Hand-over after the visit: four-jaw independent chuck, 10 inch (254 mm)

The customer runs toolroom lathes and repairs pumps and gearboxes. Round, square and cast pieces have to be trued to an indicator, or set off centre on purpose. Each jaw must therefore move alone, and stay put once the key is out. They and their dealers would take 600 a year. It is a middle-priced product.

**Work**
- Outside grip from 12 to 225 mm, and in bores from 75 to 225 mm.
- 45 mm bar must pass through.
- Pieces up to 20 kg are held without a tailstock.
- Truing to 0.05 mm.

**Grip**
- At least 8 kN a jaw, with no more than 75 N m on the key.
- People do lean on keys: 180 N m now and then must not break anything.
- They keep their 1/2 inch (12.7 mm) hexagon keys.

**Lathe**
- Spindle nose D1-3 to ISO 702-2: taper 53.975 mm at 7.125 degrees a side, 92 mm flange, three 15.08 mm holes on a 70.66 mm circle. The cams have a 10 mm radius and lie 17.5 mm behind the flange face.
- Speed up to 1,800 rpm.
- Swing over the bed is 350 mm, and nothing may foul it in use.
- The beds are short, so no more than 135 mm from spindle flange to jaw tips.

**Handling and upkeep**
- No more than 32 kg. They lift with a small crane and M10 eye bolts.
- Chips, cast-iron dust and water-based coolant get everywhere. They will grease it every week or two.
- A worn or broken drive part must be changeable in their own shop with hand tools.

The lathe has its own chuck guard. Materials, processes and suppliers are open.

## Design

**What the turner does to it**

I size the working parts for 10 kN a jaw, which leaves margin over the 8 kN asked for. The hard case is 180 N m on the key. With friction between 0.2 and 0.12 that pushes a jaw with about 33 to 50 kN, so I use 40 kN for strength and look again at the slippery end. The grip acts up to 35 mm ahead of the face, so each jaw is also tipped.

**Reaching from 12 to 225 mm**

1. **One reversible, stepped jaw.** It is 86 mm long and stands 35.4 mm above the face. Its inner end travels from 4.5 to 69 mm from the axis under full grip. Held only by its inner end, work could be no larger than 2 × 69 = 138 mm, so the jaw turns end for end and grips large discs on its risers. Separate inside and outside sets would also do it, but they double the forgings to 4,800 a year.

2. **Two 12.7 mm steps, with risers 22.5 and 54 mm from the tall end.** They cover bores from about 68 to 250 mm, and discs beyond 225 mm with the jaw reversed. At the end of rated travel the jaws sweep about 310 mm.

**Driving a jaw and keeping it there**

3. **A radial screw under each jaw, 1 inch-5 stub Acme, left hand.** Clockwise on the key moves the jaw inwards by 5.08 mm a turn, so 0.05 mm is 3.5 degrees of key. The lead angle is atan(5.08 / (π × 23.9)) = 3.9 degrees, against a friction angle near 7 degrees, so the setting holds. A 10 mm lead would wind faster, but at 7.6 degrees the thread alone would not hold.

4. **A half nut cut in the jaw's foot.** At least 38 mm of thread, 7.5 turns, meshes over the rated travel. Flank pressure at 40 kN is about 40,000 / 306 mm² = 130 MPa. The thread is centred on the jaw's length, so it meshes either way round.

5. **Thrust taken by a fork in the middle of the screw.** The fork is a 30 mm plug, pushed in from the back, and its blade straddles a 16 mm neck. The alternative is a threaded ring at the rim. A ring 12 mm deep would leave only about 31 mm of mesh at the outer limit, where the fork leaves 39 mm.

6. **Neck and fork.** The fork bears about 4 to 6 mm below the screw's axis, as the thread's run-out turns past it. At 40 kN the neck sees up to 40,000 / 201 + 40,000 × 6 / 402 = 800 MPa if the bore carries none of the bending. That is about 60% of the yield of 42CrMo4 at 45 HRC, before the R1 fillet and the key's twist are counted. The fork's blade sees up to 40,000 × 11 / 1,260 = 350 MPa at its root.

**Stopping the jaw from tipping**

7. **A rib on each slot wall, 9.5 mm high and 4.25 mm proud.** A jaw loaded at its tip at the outer limit has only about 46 mm of rib. At 40 kN a rib's root then sees about 580 MPa. Grey iron, at some 250 MPa, would crack, so the body is 42CrMo4 with hardened ways.

8. **Limit marks.** A half-round mark, 3 mm wide, in the edge of each rib starts to show as the jaw passes 69 mm. Beyond it the jaw is only wound out to be reversed.

**Sitting close to the spindle**

9. **The D1-3 socket is cut straight into the body.** An adapter plate must take the studs' 25 mm holes, so it is at least 25 mm thick: 84 + 25 + 35.4 = 144 mm, over the limit. Cut direct, the length is 90 + 35.4 = 125.4 mm.

10. **Taper 0.006 mm under the nose size.** The taper touches first, and the cams then draw the flat seat home.

11. **Three studs, M10 x 1.** Each is turned in to a setting groove and kept by an M6 cap screw beside it. Chuck and work hang on them with about 50 N m, or 0.6 kN on the top stud. I allow 5 kN for cam pull and cutting.

12. **Eight cast pockets in the back.** They take out 2.1 kg and thin the heavy section. An M10 hole in the rim takes the eye bolt.

**Making 600 a year**

- **Body:** sand cast, since the pockets and hub then come with the blank. Pockets have 5 degrees of draft and need no core. Slots run out at bore and rim, so a T-slot cutter can pass. Ways are hardened; taper, seat and guides are ground.
- **Jaws (2,400):** drop forged in 20MnCr5, milled, threaded in a lathe fixture, case-hardened and ground. Guide grooves have R1.5 roots.
- **Operating screws (2,400):** turned from bar with both threads in one holding, socket broached, hardened, crests and neck ground.
- **Forks (2,400):** 20MnCr5, turned, milled, case-hardened, ground and blackened.
- **Studs (1,800):** 42CrMo4, turned, notched, toughened and blackened.
- **Label:** laser-cut aluminium, painted, 1 mm below the face.
- **Bought:** four M8 x 12 pan head screws and three M6 x 12 cap screws.

**Putting it together**

1. Grease the operating screws and slide them in from the rim, socket outwards, until each neck lies over its fork hole.
2. Push the forks in from the back. Their cheeks square themselves in the necks before the tight last 8 mm is pressed flush.
3. Fit the M8 screws with thread lock. Their heads seat on the body and overlap the forks, so a fork can't work out.
4. Feed each jaw in from the rim and wind it home.
5. Screw in the studs to their grooves and fit the lock screws.
6. Glue in the label.

**Check against the brief**

| Target | Verdict |
| --- | --- |
| Outside grip 12 to 225 mm | Met: about 10 to 250 mm, jaws reversed for the largest |
| Bores 75 to 225 mm | Met: 68 to 250 mm |
| 45 mm bar | Met: 50.8 mm bore; the screws end 1.1 mm outside it |
| 20 kg unsupported | To be tested |
| Truing to 0.05 mm | To be tested |
| Each jaw moves alone | Met: one screw to each jaw |
| Setting holds, key out | Met by lead angle; vibration to be tested |
| 8 kN at 75 N m | To be tested, with the right grease. At the tip, at the outer limit, rib friction raises the screw's push to about 12 kN: about 43 N m at friction 0.12. Poorly greased, at 0.2, it would take about 86 N m and miss. So I prescribe a calcium sulphonate grease, which resists washing out, for screws, forks and ribs. The test must show that it keeps the key within 75 N m after two weeks of coolant |
| 180 N m without damage | Missed on paper at the worst place, with some 2,400 MPa: the screws must go 3 mm deeper before the test, see below |
| 1/2 inch key | Met: 12.8 mm socket |
| D1-3 nose | Met by dimension; cam locking to be tested |
| 1,800 rpm | To be tested, with balance. A jaw can lose 0.91 × 188.5² × 0.116 = 3.8 kN of outside grip |
| 350 mm swing | Met: about 310 mm at the limit marks. To reverse a jaw, turn its slot away from the bed |
| 135 mm length | Met: 125.4 mm |
| 32 kg | Met: body 24.8 + jaws 3.7 + screws 1.1 + forks 0.9 + small parts 0.2 = about 30.7 kg |
| M10 eye bolt | Met: M10 hole in the rim, 20 mm deep; balance on the hook to be tested |
| Chips, coolant, greasing | Slots are open and can be brushed out, and each fork takes grease through a 5 mm way from the back; wear to be tested |
| Repair with hand tools | Fork draws out by an M6 thread; the pull is to be tested |
| Middle price | Not costed |

The weak spot is the root of the jaw's lip, between guide groove and half nut. With the screws 30 mm below the face it would be 7 mm thick, and see some 2,700 MPa at 40 kN with the jaw at its limit marks, even before its notch is counted: enough to crack a hard case. So the screws lie 35 mm deep, which makes the root 11.1 mm thick and costs 5 mm of length and 1.7 kg.

A well-greased thread can push with 50 kN. The grip then acts 70 mm above the screw, and loads each lip with up to 6 × 50,000 × 70 / (2 × 46²) = 4,960 N a millimetre, 5.8 mm out from the middle of the root. That gives 4,960 × 5.8 × 6 / 11.1² = 1,400 MPa of bending and 230 MPa of pull, about 1,630 MPa before the R1.5 root adds to it. That root raises it about 1.5 times, to some 2,400 MPa, so on paper a lip can still crack. The ribs' roots see about 4,960 × 2.2 × 6 / 9.5² = 725 MPa, over the 600 to 700 MPa at which toughened cast 42CrMo4 yields, and their corners are still sharp. They need a radius, and hardening right through the root. The screw's neck sees 1,000 MPa, three quarters of its yield, but the R1 fillet can about double that locally, so its life must be worked out with the key's twist. So 180 N m is no daily load, and a cracked lip could let go of jaw and work. Before release the screws, jaw feet and back must go 3 mm deeper still: that makes the root 13.7 mm thick and takes about a quarter off its stress, for 3 mm of length and about 1 kg of the 1.3 kg in hand. The chuck must then stand 180 N m on test, well greased and with the jaw at its limit marks. The fork's thrust face is the other: about 40,000 / 79 = 510 MPa at the worst point of a turn, so it must be kept greased.

design.py (build123d, millimetres) builds the pieces and their assembly, and ends with product, the parts list, where each made piece names the folder of its shop programs. Its other words: bodies: what moves as one, the first standing still; joins: how the copies of a body hold; joints: a tree, each at 0 in the pose drawn; after: joints that move first; holds_by: the pair that keeps a setting, or hand, or load; stops: copies that meet at the end of a range; couples: gears, screws, belts and cables; order: each copy with the way it comes from, and how far; show: about six seconds of the product at work; stands: false if it is held, hung or bolted down; mounted: what a wall, door or bench holds; comes_out: pulls right out; part_of: the larger machine; carries: the load of its use; yearly: how many are made in a year; spec: the ratings, loads, sizes and flows of such a product; tolerances: datums, sizes and fits that matter, by piece.

FILE: design.py
"""Four-jaw independent lathe chuck, 10 inch, with a D1-3 camlock mount and a 2 inch bore."""
from math import asin, degrees, radians, sqrt, tan

from build123d import *


# Body: z = 0 is the face, slot 1 runs along +x
BODY_R = 127
BORE_R = 25.4
BACK_Z = -84
FACE_CHAMFER = 2.5
EDGE_CHAMFER, LEAD_IN = 1, 0.5
JAWS = 4
RING_RADII = [38.1 + 12.7 * k for k in range(7)]
RING_DEPTH = 0.5
SLOT_W = 35
SLOT_Z = -30.4
RIB_GAP = 26.5
RIB_TOP, RIB_BOTTOM = -5, -14.5
SCREW_Z = -35  # leaves the jaw's lip 11 mm thick between guide groove and half nut
SCREW_BORE = 25.5
RECESS_D, RECESS_DEPTH = 32, 1.5
RECESS_AT = Rot(0, 0, 65) * Pos(102, 0)
LABEL_D, LABEL_T = 31.5, 0.5
POCKET_D, POCKET_DEPTH = 40, 32  # cast lightening pockets
POCKET_AT, POCKET_ANGLE = 90, 28  # one each side of every slot
POCKET_DRAFT, POCKET_FILLET = 5, 8
EYE_D, EYE_DEPTH, EYE_SEAT_D, EYE_SEAT_DEPTH = 10, 20, 26, 1  # M10 for a DIN 580 lifting eye
EYE_ANGLE, EYE_Z = 225, -38.5  # in the rim, over the centre of mass

# Mount: camlock D1-3 to ISO 702-2
SEAT_Z, SEAT_R = -90, 55  # hub for the 92 mm spindle flange
SPINDLE_D, TAPER_ANGLE = 53.975, 7.125
TAPER_D = SPINDLE_D - 0.006  # the seat stands 0.02 to 0.05 off the flange until the cams draw it home
TAPER_L = (TAPER_D / 2 - BORE_R) / tan(radians(TAPER_ANGLE))
STUDS, STUD_CIRCLE, STUD_D = 3, 70.66, 14.29
STUD_OUT, STUD_IN = 32, 5  # shank beyond and under the seat
STUD_THREAD, STUD_PITCH, STUD_THREAD_L = 10, 1, 17  # M10 x 1
STUD_RELIEF_D, STUD_RELIEF_W = 8.5, 2
STUD_CHAMFER = 0.8
STUD_MARK_W, STUD_MARK_DEPTH = 1, 0.3  # setting groove
STUD_CBORE, STUD_CBORE_DEPTH, STUD_TAP_DEPTH = 14.6, 7, 25
CAM_AT, CAM_R, CAM_DEPTH = 17.5, 10, 4.2  # notch for the spindle's cam
CAM_OFFSET = 11.1  # the cam lies on a radius that passes so far from the stud
CAM_ANGLE = degrees(asin(2 * CAM_OFFSET / STUD_CIRCLE))
LOCK_D, LOCK_L, LOCK_OFFSET = 6, 12, 11  # M6 cap screw beside each stud
LOCK_HEAD_D, LOCK_HEAD_H, LOCK_KEY = 10, 6, 5
LOCK_CBORE, LOCK_TAP_DEPTH = 10.5, 21
SCALLOP_R, SCALLOP_DEPTH = 6, 1.4

# Operating screw: 1"-5 stub Acme, left hand; z = 0 is the socket end
SCREW_D, LEAD, FLANK_ANGLE = 25.4, 5.08, 14.5
ROOT_D, ROOT_W = 21.8, 2.1
SCREW_END = 125.5
SCREW_L = 99
COLLAR_D, COLLAR_L = 19.4, 1.5
THREAD_CHAMFER = 1.7
NECK_D, NECK_W, NECK_FILLET = 16, 17, 1
TRIM_W, TRIM_AT = 20, 11  # a flat across the neck takes the feather ends off both threads
SOCKET_AF, SOCKET_MOUTH, SOCKET_ANGLE = 12.8, 17.5, 90  # for a 1/2 inch hexagon key
SOCKET_DEPTH, PILOT_D, PILOT_DEPTH = 20, 13, 24

# Thrust fork: z = 0 is the operating screw's axis
FORK_AT = 75
FORK_HOLE, FORK_D = 30, 29.98  # it slides in until the cheeks have squared themselves in the neck
BAND_D, BAND_L = 30.03, 8  # then its tight band is pressed in flush with the back
FORK_W = NECK_W - 0.08
FORK_TOP, FORK_SHOULDER, FORK_FILLET = 4.5, -15, 2
FORK_END = BACK_Z - SCREW_Z
SADDLE_D = NECK_D + 2 * NECK_FILLET  # clears the fillets, and holds grease
OIL_D, PULL_D, PULL_DEPTH = 5, 6, 12  # grease way to the saddle, tapped M6 for a puller
KEEPER_D, KEEPER_L, KEEPER_OFFSET = 8, 12, 21  # M8 pan head screw at the fork's edge
KEEPER_HEAD_D, KEEPER_HEAD_H = 16, 6
KEEPER_CBORE, KEEPER_CBORE_DEPTH, KEEPER_TAP_DEPTH = 17, 7, 21.5
LEDGE_Z = FORK_END + KEEPER_CBORE_DEPTH + 0.3  # the head seats on the body, and can't jack the fork in
NECK_Z = FORK_AT - SCREW_END
TRIM_ANGLE = -360 * NECK_Z / LEAD % 360  # where the thread's groove passes the middle of the neck

# Jaw: x = 0 is the tall gripping land, z = 0 the chuck's face
JAW_L = 86
JAW_PLAY = 0.06
JAW_W = SLOT_W - JAW_PLAY
JAW_TOP, JAW_BOTTOM = 35.4, -30
INNER_LAND, OUTER_LAND = 9, 11
NOSE_L, NOSE_Z = 9, -16
GUIDE_FILLET = 1.5  # roots of the guide grooves, clear of the ribs' edges
WAIST_W = RIB_GAP - 0.3 - 2 * GUIDE_FILLET
GUIDE_TOP, GUIDE_BOTTOM = RIB_TOP + JAW_PLAY / 2, RIB_BOTTOM - JAW_PLAY / 2
LIP_CHAMFER = 0.35
STEP_RISE = 12.7
STEPS = [(22.5, JAW_TOP - STEP_RISE), (54, JAW_TOP - 2 * STEP_RISE)]  # each riser, and the seat at its foot
RISER_R, RISER_W, RISER_CORNER = 65, 29, 0.9
SEAT_L, SEAT_H = 16.5, 0.6
RELIEF_W, RELIEF_R = 4.2, 1.5
TOE_Z = STEPS[-1][1] - SEAT_H
VEE_DEPTH, VEE_LAND = 1.3, 1.4
INNER_VEES, OUTER_VEES, RISER_VEES, RISER_BAND = 12, 6, 2, 9
NUT_MINOR, NUT_MAJOR = 22.4, 25.9  # half nut
NUT_START, NUT_CLEAR_D, NUT_CHAMFER = 13, 26.2, 1.2  # the lips are under the ribs before the threads meet
GRIP_FROM, GRIP_TO = INNER_LAND / 2, 69  # the jaw's inner end from the axis, with two thirds of the nut in mesh
MARK_R = 1.5  # limit marks in the ribs, which a jaw uncovers when it is too far out to grip
MARK_AT = GRIP_TO + NOSE_L + MARK_R

# Patterns on the body
SLOTS = [Rot(0, 0, 360 / JAWS * k) for k in range(JAWS)]
POCKETS = [slot * Rot(0, 0, side * POCKET_ANGLE) * Pos(POCKET_AT, 0) for slot in SLOTS for side in (1, -1)]
MARKS = [slot * Pos(MARK_AT, side * RIB_GAP / 2) for slot in SLOTS for side in (1, -1)]
MOUTHS = [slot * Pos(BODY_R, 0, SCREW_Z) * Rot(0, 90, 0) for slot in SLOTS]
EYE_HOLE = Rot(0, 0, EYE_ANGLE) * Pos(BODY_R, 0, EYE_Z) * Rot(0, 90, 0)
# Each stud's +x, with notch and lock screw, is square to its cam
STUD_HOLES = [place * Rot(0, 0, 90 + CAM_ANGLE) for place in PolarLocations(STUD_CIRCLE / 2, STUDS)]
LOCK_HOLES = [hole * Pos(LOCK_OFFSET, 0) for hole in STUD_HOLES]
FORK_HOLES = [slot * Pos(FORK_AT, 0) for slot in SLOTS]
KEEPER_HOLES = [slot * Pos(FORK_AT + KEEPER_OFFSET, 0) for slot in SLOTS]

JAW_AT = 40
POSE = Pos(0, 0, BODY_R) * Rot(90, 0, 0) * Rot(0, 0, 124)

UP = (Align.CENTER, Align.CENTER, Align.MIN)
DOWN = (Align.CENTER, Align.CENTER, Align.MAX)


def thread_groove(root_r, open_r):
    """One left-hand turn of an Acme groove about z, starting on +x."""
    half = ROOT_W / 2 + abs(open_r - root_r) * tan(radians(FLANK_ANGLE))
    with BuildPart() as groove:
        with BuildLine() as path:
            Helix(LEAD, LEAD, root_r, lefthand=True)
        with BuildSketch(Plane.XZ):
            with BuildLine():
                Polyline((root_r, -ROOT_W / 2), (open_r, -half), (open_r, half), (root_r, ROOT_W / 2), close=True)
            make_face()
        sweep(path=path.line, is_frenet=True)
    return groove.part


def from_back(places, z):
    """The places at level z, facing the spindle."""
    return [place * Pos(0, 0, z) * Rot(180, 0, 0) for place in places]


def on_taper(depth):
    """Radius and z of the taper socket, so far under the seat."""
    return TAPER_D / 2 - depth * tan(radians(TAPER_ANGLE)), SEAT_Z + depth


def lightening_pocket(stock=0):
    """The room of one cast pocket, from the back face and any stock on it."""
    slope = tan(radians(POCKET_DRAFT))
    with BuildPart() as pocket:
        with Locations((0, 0, BACK_Z - stock)):
            Cone(POCKET_D / 2 + stock * slope, POCKET_D / 2 - POCKET_DEPTH * slope, POCKET_DEPTH + stock, align=UP)
        fillet(pocket.edges().sort_by(Axis.Z)[-1], POCKET_FILLET)
    return pocket.part


def make_body():
    pocket = lightening_pocket()
    with BuildPart() as body:
        # Disc with hub, bore, D1-3 taper and setting rings
        with BuildSketch(Plane.XZ):
            Polygon((BORE_R, 0), on_taper(TAPER_L), on_taper(LEAD_IN),
                    (TAPER_D / 2 + LEAD_IN, SEAT_Z), (SEAT_R - EDGE_CHAMFER, SEAT_Z),
                    (SEAT_R, SEAT_Z + EDGE_CHAMFER), (SEAT_R, BACK_Z), (BODY_R - EDGE_CHAMFER, BACK_Z),
                    (BODY_R, BACK_Z + EDGE_CHAMFER), (BODY_R, -FACE_CHAMFER), (BODY_R - FACE_CHAMFER, 0), align=None)
            with Locations([(r, 0) for r in RING_RADII]):
                RegularPolygon(RING_DEPTH, 4, mode=Mode.SUBTRACT)
        revolve(axis=Axis.Z)
        # Ribbed jaw slots, each opening into its screw bore, with lead-ins and limit marks
        with BuildSketch(*[slot * Plane.YZ.location for slot in SLOTS]):
            Rectangle(SLOT_W, -2 * SLOT_Z)
            with Locations((0, (RIB_TOP + RIB_BOTTOM) / 2)), GridLocations(SLOT_W, 0, 2, 1):
                Rectangle(SLOT_W - RIB_GAP, RIB_TOP - RIB_BOTTOM, mode=Mode.SUBTRACT)
            with Locations((0, SCREW_Z)):
                Circle(SCREW_BORE / 2)
        extrude(amount=BODY_R + 1, mode=Mode.SUBTRACT)
        rib_ends = body.edges().filter_by(GeomType.CIRCLE).filter_by_position(Axis.Z, RIB_BOTTOM - 1, RIB_TOP + 1)
        chamfer([edge for edge in rib_ends if edge.radius > SEAT_R], LEAD_IN)
        with Locations(MOUTHS):
            CounterSinkHole(SCREW_BORE / 2, SCREW_BORE / 2 + EDGE_CHAMFER, 2 * EDGE_CHAMFER, 90)
        with Locations(MARKS):
            Hole(MARK_R, 1 - RIB_BOTTOM)
        with Locations(RECESS_AT):
            Hole(RECESS_D / 2, RECESS_DEPTH)
        # Lifting thread, pockets, fork holes and the holes of the mount
        with Locations(EYE_HOLE):
            CounterBoreHole(EYE_D / 2, EYE_SEAT_D / 2, EYE_SEAT_DEPTH, EYE_DEPTH)
        with Locations(POCKETS):
            add(pocket, mode=Mode.SUBTRACT)
        with Locations(from_back(FORK_HOLES, BACK_Z)):
            CounterSinkHole(FORK_HOLE / 2, FORK_HOLE / 2 + LEAD_IN, SLOT_Z + 1 - BACK_Z, 90)
        with Locations(from_back(KEEPER_HOLES, BACK_Z)):
            CounterBoreHole(KEEPER_D / 2, KEEPER_CBORE / 2, KEEPER_CBORE_DEPTH, KEEPER_TAP_DEPTH)
        with Locations(from_back(STUD_HOLES, SEAT_Z)):
            CounterBoreHole(STUD_THREAD / 2, STUD_CBORE / 2, STUD_CBORE_DEPTH, STUD_TAP_DEPTH)
        with Locations(from_back(LOCK_HOLES, SEAT_Z)):
            CounterBoreHole(LOCK_D / 2, LOCK_CBORE / 2, STUD_CBORE_DEPTH, LOCK_TAP_DEPTH)
    return body.part


def vee_levels(top, bottom, count):
    """Heights of evenly spaced serrations, with a land at both ends."""
    pitch = (top - bottom - VEE_LAND) / count
    return [top - VEE_LAND / 2 - pitch * (k + 0.5) for k in range(count)]


def jaw_outline(stock=0):
    """The jaw in plan, with any stock on lands and flanks: both ends are bevelled at 45 degrees."""
    flank = JAW_W / 2 + stock
    side = [(-stock, INNER_LAND / 2 - stock), (flank - INNER_LAND / 2, flank),
            (JAW_L - flank + OUTER_LAND / 2, flank), (JAW_L + stock, OUTER_LAND / 2 - stock)]
    return [(x, -y) for x, y in side] + side[::-1]


def riser_levels(seat):
    """Heights of the serrations in the riser over that seat."""
    top = seat + STEP_RISE - SEAT_H / 2
    return vee_levels(top, top - RISER_BAND, RISER_VEES)


def riser_corner(x):
    """The backed-off corner of the riser at x: its edge on the flank, then on the hollow."""
    return (x + RISER_CORNER, JAW_W / 2), (x + RISER_R - sqrt(RISER_R**2 - (RISER_W / 2)**2), RISER_W / 2)


def root_relief():
    """The groove along the foot of a riser, flush with its hollow and both corners."""
    edge, corner = map(Vector, riser_corner(0))
    end = 2 * edge - corner
    with BuildPart() as relief:
        with BuildLine() as foot:
            Line(end, corner)
            ThreePointArc(corner, (0, 0), (corner.X, -corner.Y))
            Line((corner.X, -corner.Y), (end.X, -end.Y))
        with BuildSketch(Plane(end, x_dir=Vector(0, 0, 1).cross(corner - end), z_dir=corner - end)):
            with Locations((0, -RELIEF_R)):
                RectangleRounded(RELIEF_W, RELIEF_W, RELIEF_R, align=Align.MIN)
            split(bisect_by=Plane.XZ)
        sweep(path=foot.line, transition=Transition.ROUND)
    return relief.part


def make_jaw():
    groove, relief = thread_groove(NUT_MAJOR / 2, NUT_MINOR / 2 - 0.5), root_relief()
    with BuildPart() as jaw:
        with BuildSketch(Plane.XY.offset(JAW_BOTTOM)):
            Polygon(*jaw_outline(), align=None)
        extrude(amount=JAW_TOP - JAW_BOTTOM)
        for x, z in STEPS:
            # Hollow riser with its serrations and raised seat
            with BuildSketch(Plane.XZ):
                Polygon((x, z), (x + SEAT_L, z), (x + SEAT_L, z - SEAT_H), (x + RISER_R, z - SEAT_H),
                        (x + RISER_R, JAW_TOP), (x, JAW_TOP), align=None)
                with Locations([(x, level) for level in riser_levels(z)]):
                    RegularPolygon(VEE_DEPTH, 4)
            revolve(axis=Axis((x + RISER_R, 0, 0), (0, 0, 1)), mode=Mode.SUBTRACT)
            # Its corners are backed off to grip in a bore
            with BuildSketch(Plane.XY.offset(z)):
                Polygon(*riser_corner(x), (x + RELIEF_W, JAW_W / 2), align=None)
                mirror(about=Plane.XZ)
            extrude(amount=STEP_RISE, dir=(0, 0, 1), mode=Mode.SUBTRACT)
            with Locations((x, 0, z)):
                add(relief, mode=Mode.SUBTRACT)
        # Serrated lands, overhanging the foot at both ends
        with BuildSketch(Plane.XZ):
            with Locations([(0, z) for z in vee_levels(JAW_TOP, NOSE_Z, INNER_VEES)]
                           + [(JAW_L, z) for z in vee_levels(TOE_Z, NOSE_Z, OUTER_VEES)]):
                RegularPolygon(VEE_DEPTH, 4)
            with Locations((0, JAW_BOTTOM), (JAW_L, JAW_BOTTOM)):
                Rectangle(2 * NOSE_L, 2 * (NOSE_Z - JAW_BOTTOM))
        extrude(amount=JAW_W, both=True, mode=Mode.SUBTRACT)
        # Guide grooves and the hollow of the half nut
        with BuildSketch(Plane.YZ):
            with Locations((0, (GUIDE_TOP + GUIDE_BOTTOM) / 2)), GridLocations(JAW_W, 0, 2, 1):
                RectangleRounded(JAW_W - WAIST_W, GUIDE_TOP - GUIDE_BOTTOM, GUIDE_FILLET)
                with GridLocations(0, GUIDE_TOP - GUIDE_BOTTOM, 1, 2):
                    RegularPolygon(LIP_CHAMFER, 4)
            with Locations((0, SCREW_Z)):
                Circle(NUT_MINOR / 2)
        extrude(amount=JAW_L, mode=Mode.SUBTRACT)
        # Both ends of the hollow are cut clear of the screw, and the end teeth chamfered
        with BuildSketch(Plane.XY.offset(SCREW_Z)):
            Polygon((0, 0), (NUT_START + NUT_CHAMFER, 0), (NUT_START + NUT_CHAMFER, NUT_MINOR / 2),
                    (NUT_START, NUT_CLEAR_D / 2), (0, NUT_CLEAR_D / 2), align=None)
            mirror(about=Plane.YZ.offset(JAW_L / 2))
        revolve(axis=Axis((0, 0, SCREW_Z), (1, 0, 0)), mode=Mode.SUBTRACT)
        # Thread, with a groove at mid-length so that it meshes either way round
        turns = round((JAW_L / 2 - NUT_START) / LEAD)
        with Locations(Plane((JAW_L / 2, 0, SCREW_Z), x_dir=(0, 0, -1), z_dir=(1, 0, 0))):
            with Locations([(0, 0, LEAD * (k - 0.5)) for k in range(-turns, turns + 1)]):
                add(groove, mode=Mode.SUBTRACT)
    return jaw.part


def make_operating_screw():
    groove = thread_groove(ROOT_D / 2, SCREW_D / 2 + 0.5)
    with BuildPart() as screw:
        # Collar, outer thread, neck with full shoulders, inner thread
        with BuildSketch(Plane.XZ):
            Polygon((0, 0), (0, -SCREW_L), (COLLAR_D / 2, -SCREW_L), (SCREW_D / 2, THREAD_CHAMFER - SCREW_L),
                    (SCREW_D / 2, -COLLAR_L - THREAD_CHAMFER), (COLLAR_D / 2, -COLLAR_L), (COLLAR_D / 2, 0), align=None)
            with Locations((SCREW_D / 2, NECK_Z)):
                RectangleRounded(SCREW_D - NECK_D, NECK_W, NECK_FILLET, mode=Mode.SUBTRACT)
        revolve(axis=Axis.Z)
        # Both lengths of thread lie on one helix
        for k in range(round(SCREW_L / LEAD) + 2):
            with Locations((0, 0, -LEAD * k)):
                add(groove, mode=Mode.SUBTRACT)
        with Locations(Rot(0, 0, TRIM_ANGLE) * Pos(SCREW_D / 2, 0, NECK_Z)):
            Box(SCREW_D - 2 * TRIM_AT, SCREW_D, TRIM_W, mode=Mode.SUBTRACT)
        # Key socket
        CounterSinkHole(PILOT_D / 2, SOCKET_MOUTH / 2, PILOT_DEPTH, SOCKET_ANGLE)
        with BuildSketch():
            RegularPolygon(SOCKET_AF / 2, 6, major_radius=False)
        extrude(amount=-SOCKET_DEPTH, mode=Mode.SUBTRACT)
    return screw.part


def fork_outline():
    """Radius and z along the fork, from the prongs: sliding length, ramp and tight band."""
    r, band = FORK_D / 2, FORK_END + BAND_L
    return [(r - LEAD_IN, FORK_TOP), (r, FORK_TOP - LEAD_IN), (r, band + LEAD_IN), (BAND_D / 2, band),
            (BAND_D / 2, FORK_END + LEAD_IN), (r - LEAD_IN, FORK_END)]


def make_thrust_fork():
    # A plug whose cheeks straddle the screw's neck
    with BuildPart() as fork:
        with BuildSketch(Plane.XZ):
            Polygon((0, FORK_TOP), (0, FORK_END), *fork_outline()[::-1], align=None)
        revolve(axis=Axis.Z)
        # Cheeks
        with BuildSketch(Plane.XZ):
            with GridLocations(FORK_W + FORK_D, 0, 2, 1):
                RectangleRounded(FORK_D, -2 * FORK_SHOULDER, FORK_FILLET)
        extrude(amount=FORK_D, both=True, mode=Mode.SUBTRACT)
        chamfer(fork.faces().sort_by(Axis.Z)[-1].edges().filter_by(Axis.Y), LEAD_IN)
        # Saddle and grease way
        with BuildSketch(Plane.YZ):
            SlotCenterPoint((0, FORK_TOP), (0, 0), SADDLE_D)
        extrude(amount=FORK_W, both=True, mode=Mode.SUBTRACT)
        with Locations(from_back([Pos()], FORK_END)):
            CounterBoreHole(OIL_D / 2, PULL_D / 2, PULL_DEPTH, -FORK_END)
        # Notch for the head of the fork screw
        with Locations((KEEPER_OFFSET, 0, LEDGE_Z)):
            Cylinder(KEEPER_CBORE / 2, BAND_L, align=DOWN, mode=Mode.SUBTRACT)
    return fork.part


def stud_outline():
    """Radius and z along the stud, from the threaded end; z = 0 is the chuck's seat."""
    tip, thread, shank = STUD_IN + STUD_THREAD_L, STUD_THREAD / 2, STUD_D / 2
    return [(thread - STUD_CHAMFER, tip), (thread, tip - STUD_CHAMFER), (thread, STUD_IN), (shank, STUD_IN),
            (shank, STUD_CHAMFER - STUD_OUT), (shank - STUD_CHAMFER, -STUD_OUT)]


def make_camlock_stud():
    # D1-3 camlock stud, with the shank diameter of ISO 702-2
    r = STUD_D / 2
    with BuildPart() as stud:
        with BuildSketch(Plane.XZ):
            Polygon((0, STUD_IN + STUD_THREAD_L), (0, -STUD_OUT), *stud_outline()[::-1], align=None)
            # Thread relief and setting groove
            with Locations((STUD_THREAD / 2, STUD_IN + STUD_RELIEF_W / 2)):
                Rectangle(STUD_THREAD - STUD_RELIEF_D, STUD_RELIEF_W, mode=Mode.SUBTRACT)
            with Locations((r, 0)):
                Rectangle(2 * STUD_MARK_DEPTH, STUD_MARK_W, mode=Mode.SUBTRACT)
        revolve(axis=Axis.Z)
        # Cam notch
        with BuildSketch(Plane.XZ):
            with Locations((r - CAM_DEPTH + CAM_R, -CAM_AT)):
                Circle(CAM_R)
        extrude(amount=STUD_D, both=True, mode=Mode.SUBTRACT)
        # Scallop that takes the lock screw's head and leads past the open cam
        with Locations((r - SCALLOP_DEPTH + SCALLOP_R, 0)):
            Hole(SCALLOP_R)
    return stud.part


def make_label():
    with BuildPart() as label:
        Cylinder(LABEL_D / 2, LABEL_T, align=UP)
    return label.part


def make_lock_screw():
    with BuildPart() as screw:
        Cylinder(LOCK_D / 2, LOCK_L, align=DOWN)
        Cylinder(LOCK_HEAD_D / 2, LOCK_HEAD_H, align=UP)
        with BuildSketch(Plane.XY.offset(LOCK_HEAD_H)):
            RegularPolygon(LOCK_KEY / 2, 6, major_radius=False)
        extrude(amount=-LOCK_HEAD_H / 2, mode=Mode.SUBTRACT)
    return screw.part


def make_fork_screw():
    with BuildPart() as screw:
        Cylinder(KEEPER_D / 2, KEEPER_L, align=DOWN)
        Cylinder(KEEPER_HEAD_D / 2, KEEPER_HEAD_H, align=UP)
        fillet(screw.edges().sort_by(Axis.Z)[-1], KEEPER_HEAD_H / 2)
        with BuildSketch(Plane.XY.offset(KEEPER_HEAD_H)):
            for angle in (0, 90):
                Rectangle(KEEPER_D, KEEPER_D / 5, rotation=angle)
        extrude(amount=-KEEPER_HEAD_H / 2, mode=Mode.SUBTRACT)
    return screw.part


# The screws are turned so that a crest lies in the middle groove of each jaw
SCREW_TURN = 360 * (JAW_AT + JAW_L / 2 - SCREW_END) / LEAD % 360

if __name__ == "__main__":
    jaw, screw, fork, stud = make_jaw(), make_operating_screw(), make_thrust_fork(), make_camlock_stud()
    fork_screw, lock_screw = make_fork_screw(), make_lock_screw()
    assembly = Compound(children=[
        POSE * make_body(),  # Body-1
        *[POSE * slot * Pos(JAW_AT, 0, 0) * jaw for slot in SLOTS],  # Jaw
        *[POSE * slot * Pos(SCREW_END, 0, SCREW_Z) * Rot(0, 90, SCREW_TURN) * screw for slot in SLOTS],  # Operating screw
        *[POSE * hole * Pos(0, 0, SCREW_Z) * fork for hole in FORK_HOLES],  # Thrust fork
        *[POSE * hole * fork_screw for hole in from_back(KEEPER_HOLES, BACK_Z + KEEPER_CBORE_DEPTH)],  # Fork screw, thread lock
        *[POSE * hole * Pos(0, 0, SEAT_Z) * stud for hole in STUD_HOLES],  # Camlock stud
        *[POSE * hole * lock_screw for hole in from_back(LOCK_HOLES, SEAT_Z + STUD_CBORE_DEPTH)],  # Lock screw
        POSE * RECESS_AT * Pos(0, 0, -RECESS_DEPTH) * make_label(),  # Label-1
    ])

# A jaw runs in until its bevels meet its neighbours', and out to its last full tooth; about a turn and a half
# further it comes off, and goes back on either way round. Past the limit marks it is only wound out to be reversed
TRAVEL = [GRIP_FROM - JAW_AT, SCREW_END - COLLAR_L - THREAD_CHAMFER - LEAD - NUT_START - JAW_AT]
PER_MM = 360 / LEAD
GRIP_N, WORK_N = 10000, 250  # working grip of a jaw, at 40 to 65 N m; unsupported work
KEY_NM, MOST_GRIP_N = 200, 40000  # most on the key, and about what a jaw then pushes
NUMBERS = range(1, JAWS + 1)
NEIGHBOUR_IN = {n: {f"screw {n % JAWS + 1}": TRAVEL[0] * PER_MM} for n in NUMBERS}
WAYS = {n: Plane(POSE * hole * Pos(0, 0, SCREW_Z)) for n, hole in zip(NUMBERS, FORK_HOLES)}
FRONT = Plane(POSE).z_dir


def copies(name, count):
    return [f"{name}-{k + 1}" for k in range(count)]


def stud_thread(place, male, start, end):
    return {"male": male, "d": STUD_THREAD, "pitch": STUD_PITCH,
            "from": (place * Pos(0, 0, start)).position, "to": (place * Pos(0, 0, end)).position}


def faces_within(limit, points, places=(Pos(),)):
    return [{"at": (place * Pos(point)).position, "place": limit} for place in places for point in points]


def rounds_within(size, point, places=(Pos(),), **more):
    return [{"at": (place * Pos(point)).position, "size": size, **more} for place in places]


def guide_faces(x, width, top, bottom):
    """A point on each flank, over and under the rib, and on each face that bears on it."""
    return [(x, side * y, z) for side in (1, -1)
            for y, z in ((width / 2, top + 2), (width / 2, bottom - 5), (width / 2 - 2, top), (width / 2 - 2, bottom))]


GUIDE_LIMIT, THRUST_LIMIT = 0.007, 0.01  # on each face: a jaw keeps 0.03 to 0.09 of play, a screw 0.04 to 0.12
TAPER_AT = (-on_taper(TAPER_L / 2)[0], 0, SEAT_Z + TAPER_L / 2)

product = {
    "name": "Four-jaw independent lathe chuck, 10 inch, D1-3 camlock",
    "yearly": 600,
    "part_of": "lathe",
    "stands": False,
    "mounted": ["Body-1"],
    "pieces": {
        "Body": {"folder": "body", "material": "alloy steel 42CrMo4", "finish": "steel",
                 "threads": [stud_thread(hole, False, SEAT_Z + STUD_CBORE_DEPTH, SEAT_Z + STUD_TAP_DEPTH)
                             for hole in STUD_HOLES]},
        "Jaw": {"folder": "jaw", "material": "case-hardening steel 20MnCr5", "finish": "steel"},
        "Operating screw": {"folder": "operating_screw", "material": "alloy steel 42CrMo4", "finish": "steel"},
        "Thrust fork": {"folder": "thrust_fork", "material": "case-hardening steel 20MnCr5", "finish": "blackened steel"},
        "Camlock stud": {"folder": "camlock_stud", "material": "alloy steel 42CrMo4", "finish": "blackened steel",
                         "threads": [stud_thread(Pos(), True, STUD_IN + STUD_RELIEF_W, STUD_IN + STUD_THREAD_L)]},
        "Label": {"folder": "label", "material": "aluminium 5052-H32", "finish": "#cfc8ac paint"},
        "Fork screw, thread lock": {"bought": f"ISO7045 M{KEEPER_D}x{KEEPER_L}"},
        "Lock screw": {"bought": f"ISO4762 M{LOCK_D}x{LOCK_L}"},
    },
    "bodies": {"body": ["Body-1"],
               **{f"screw {n}": [f"Operating screw-{n}"] for n in NUMBERS},
               **{f"jaw {n}": [f"Jaw-{n}"] for n in NUMBERS}},
    # The fork screws only keep the pressed forks from working out
    "joins": [["Label-1", "Body-1", "glue"], *[[fork, "Body-1", "press"] for fork in copies("Thrust fork", JAWS)]],
    # Only the work presses jaw and screw together; the self-locking 4 degree thread holds the setting
    "joints": [
        *[{"name": f"screw {n}", "type": "hinge", "on": "body", "moves": f"screw {n}", "at": way.origin,
           "axis": way.x_dir, "range": [mm * PER_MM for mm in TRAVEL], "after": NEIGHBOUR_IN[n],
           "holds_by": [f"Operating screw-{n}", f"Jaw-{n}"]} for n, way in WAYS.items()],
        *[{"name": f"jaw {n}", "type": "slide", "on": "body", "moves": f"jaw {n}", "at": way.origin,
           "axis": way.x_dir, "range": TRAVEL, "after": NEIGHBOUR_IN[n], "comes_out": True} for n, way in WAYS.items()],
    ],
    "couples": [{"follows": f"jaw {n}", "drive": f"screw {n}", "ratio": 1 / PER_MM, "left": True,
                 "between": [f"Jaw-{n}", f"Operating screw-{n}"]} for n in NUMBERS],
    "stops": [{"joint": f"jaw {n}", "at": TRAVEL[0], "between": [f"Jaw-{n}", f"Jaw-{n % JAWS + 1}"]}
              for n in NUMBERS],
    "order": [
        {"put": ["Body-1"]},
        *[{"put": [f"Operating screw-{n}"], "from": way.x_dir, "travel": 105} for n, way in WAYS.items()],
        {"put": copies("Thrust fork", JAWS), "from": -FRONT, "travel": 60},
        {"put": copies("Fork screw, thread lock", JAWS), "from": -FRONT, "travel": 25},
        # A jaw slides in as far as the thread, and is then wound in by its screw
        *[{"put": [f"Jaw-{n}"], "from": way.x_dir, "travel": 95} for n, way in WAYS.items()],
        {"put": copies("Camlock stud", STUDS), "from": -FRONT, "travel": 25},
        {"put": copies("Lock screw", STUDS), "from": -FRONT, "travel": 55},
        {"put": ["Label-1"], "from": FRONT, "travel": 5},
    ],
    "show": [
        {"move": {f"screw {n}": -30 * PER_MM for n in (1, 3)}, "seconds": 1.5},
        {"move": {f"screw {n}": -20 * PER_MM for n in (2, 4)}, "seconds": 1.5},
        {"move": {f"screw {n}": (GRIP_TO - JAW_AT) * PER_MM for n in NUMBERS}, "seconds": 2},
        {"move": {f"screw {n}": 0 for n in NUMBERS}, "seconds": 1.5},
    ],
    "carries": [{"on": copies("Jaw", JAWS), "newtons": WORK_N}],
    "tolerances": {
        # Seat and taper locate the chuck; the taper is ground to a gauge for its stand-off
        "Body": {"general": "ISO 2768-mK", "datums": [(0, SEAT_R - 5, SEAT_Z), TAPER_AT], "features": [
            *rounds_within([-0.003, 0.003], TAPER_AT, ra=0.4),
            *faces_within(GUIDE_LIMIT, guide_faces(BODY_R - 20, SLOT_W, RIB_TOP, RIB_BOTTOM), SLOTS),
            *faces_within(0.02, [(SEAT_R, SEAT_R, 0)]), *faces_within(0.1, [(SEAT_R, SEAT_R, BACK_Z)]),
            *rounds_within("H6", (0, 0, BACK_Z + 20), FORK_HOLES, position=0.05),
            *rounds_within("H8", (FORK_HOLE, 0, SCREW_Z), FORK_HOLES, position=0.05),
            *rounds_within("H8", (-FORK_HOLE, 0, SCREW_Z), FORK_HOLES, position=0.05),
            *rounds_within("H12", (0, 0, SEAT_Z + 3), STUD_HOLES, position=0.1)]},
        "Jaw": {"general": "ISO 2768-mK", "datums": [(JAW_L / 2, JAW_W / 2, 2), (JAW_L / 2, JAW_W / 2 - 2, GUIDE_TOP)],
                "features": [*faces_within(GUIDE_LIMIT, guide_faces(JAW_L / 2, JAW_W, GUIDE_TOP, GUIDE_BOTTOM)),
                             *faces_within(0.01, [(x + SEAT_L / 2, 0, z) for x, z in STEPS]),
                             *faces_within(0.1, [(JAW_L / 2, JAW_W / 2 - 2, JAW_BOTTOM)])]},
        "Operating screw": {"general": "ISO 2768-mK", "features": [
            *rounds_within("h6", (SCREW_D / 2, 0, -4.5 * LEAD)),
            *faces_within(THRUST_LIMIT, [(SADDLE_D / 2 + 1, 0, NECK_Z + side * NECK_W / 2) for side in (1, -1)])]},
        "Thrust fork": {"general": "ISO 2768-mK", "features": [
            *rounds_within("h6", (0, FORK_D / 2, FORK_END / 2)), *rounds_within("h5", (0, BAND_D / 2, FORK_END + BAND_L / 2)),
            *faces_within(THRUST_LIMIT, [(side * FORK_W / 2, 0, -ROOT_D / 2) for side in (1, -1)]),
            *faces_within(0.1, [(0, ROOT_D / 2, z) for z in (FORK_TOP, FORK_END)])]},
        "Camlock stud": {"general": "ISO 2768-mK", "features": rounds_within("h10", (0, STUD_D / 2, -STUD_IN))},
    },
    "spec": {
        "size": [2 * BODY_R, JAW_TOP - SEAT_Z + STUD_OUT, 2 * BODY_R],
        "grams": 30700,
        "rpm": 2000,
        "mates": [["Body-1", "D1-3 chuck"]],
        # The hand turns a loose T-key. Grip and speed are rated up to the limit marks: work of 10 to 250, bores of 68 to 250
        "work": [{"drive": "screw 1", "by": "hand", "out": "jaw 1", "travel": GRIP_TO - GRIP_FROM, "newtons": GRIP_N,
                  "rated": KEY_NM * 1000}],
        "loads": [{"joint": "screw 1", "newton_metres": KEY_NM},
                  {"on": "Jaw-1", "newtons": MOST_GRIP_N, "way": WAYS[1].x_dir,
                   "at": (POSE * Pos(JAW_AT, 0, JAW_TOP / 2)).position}],
    },
}
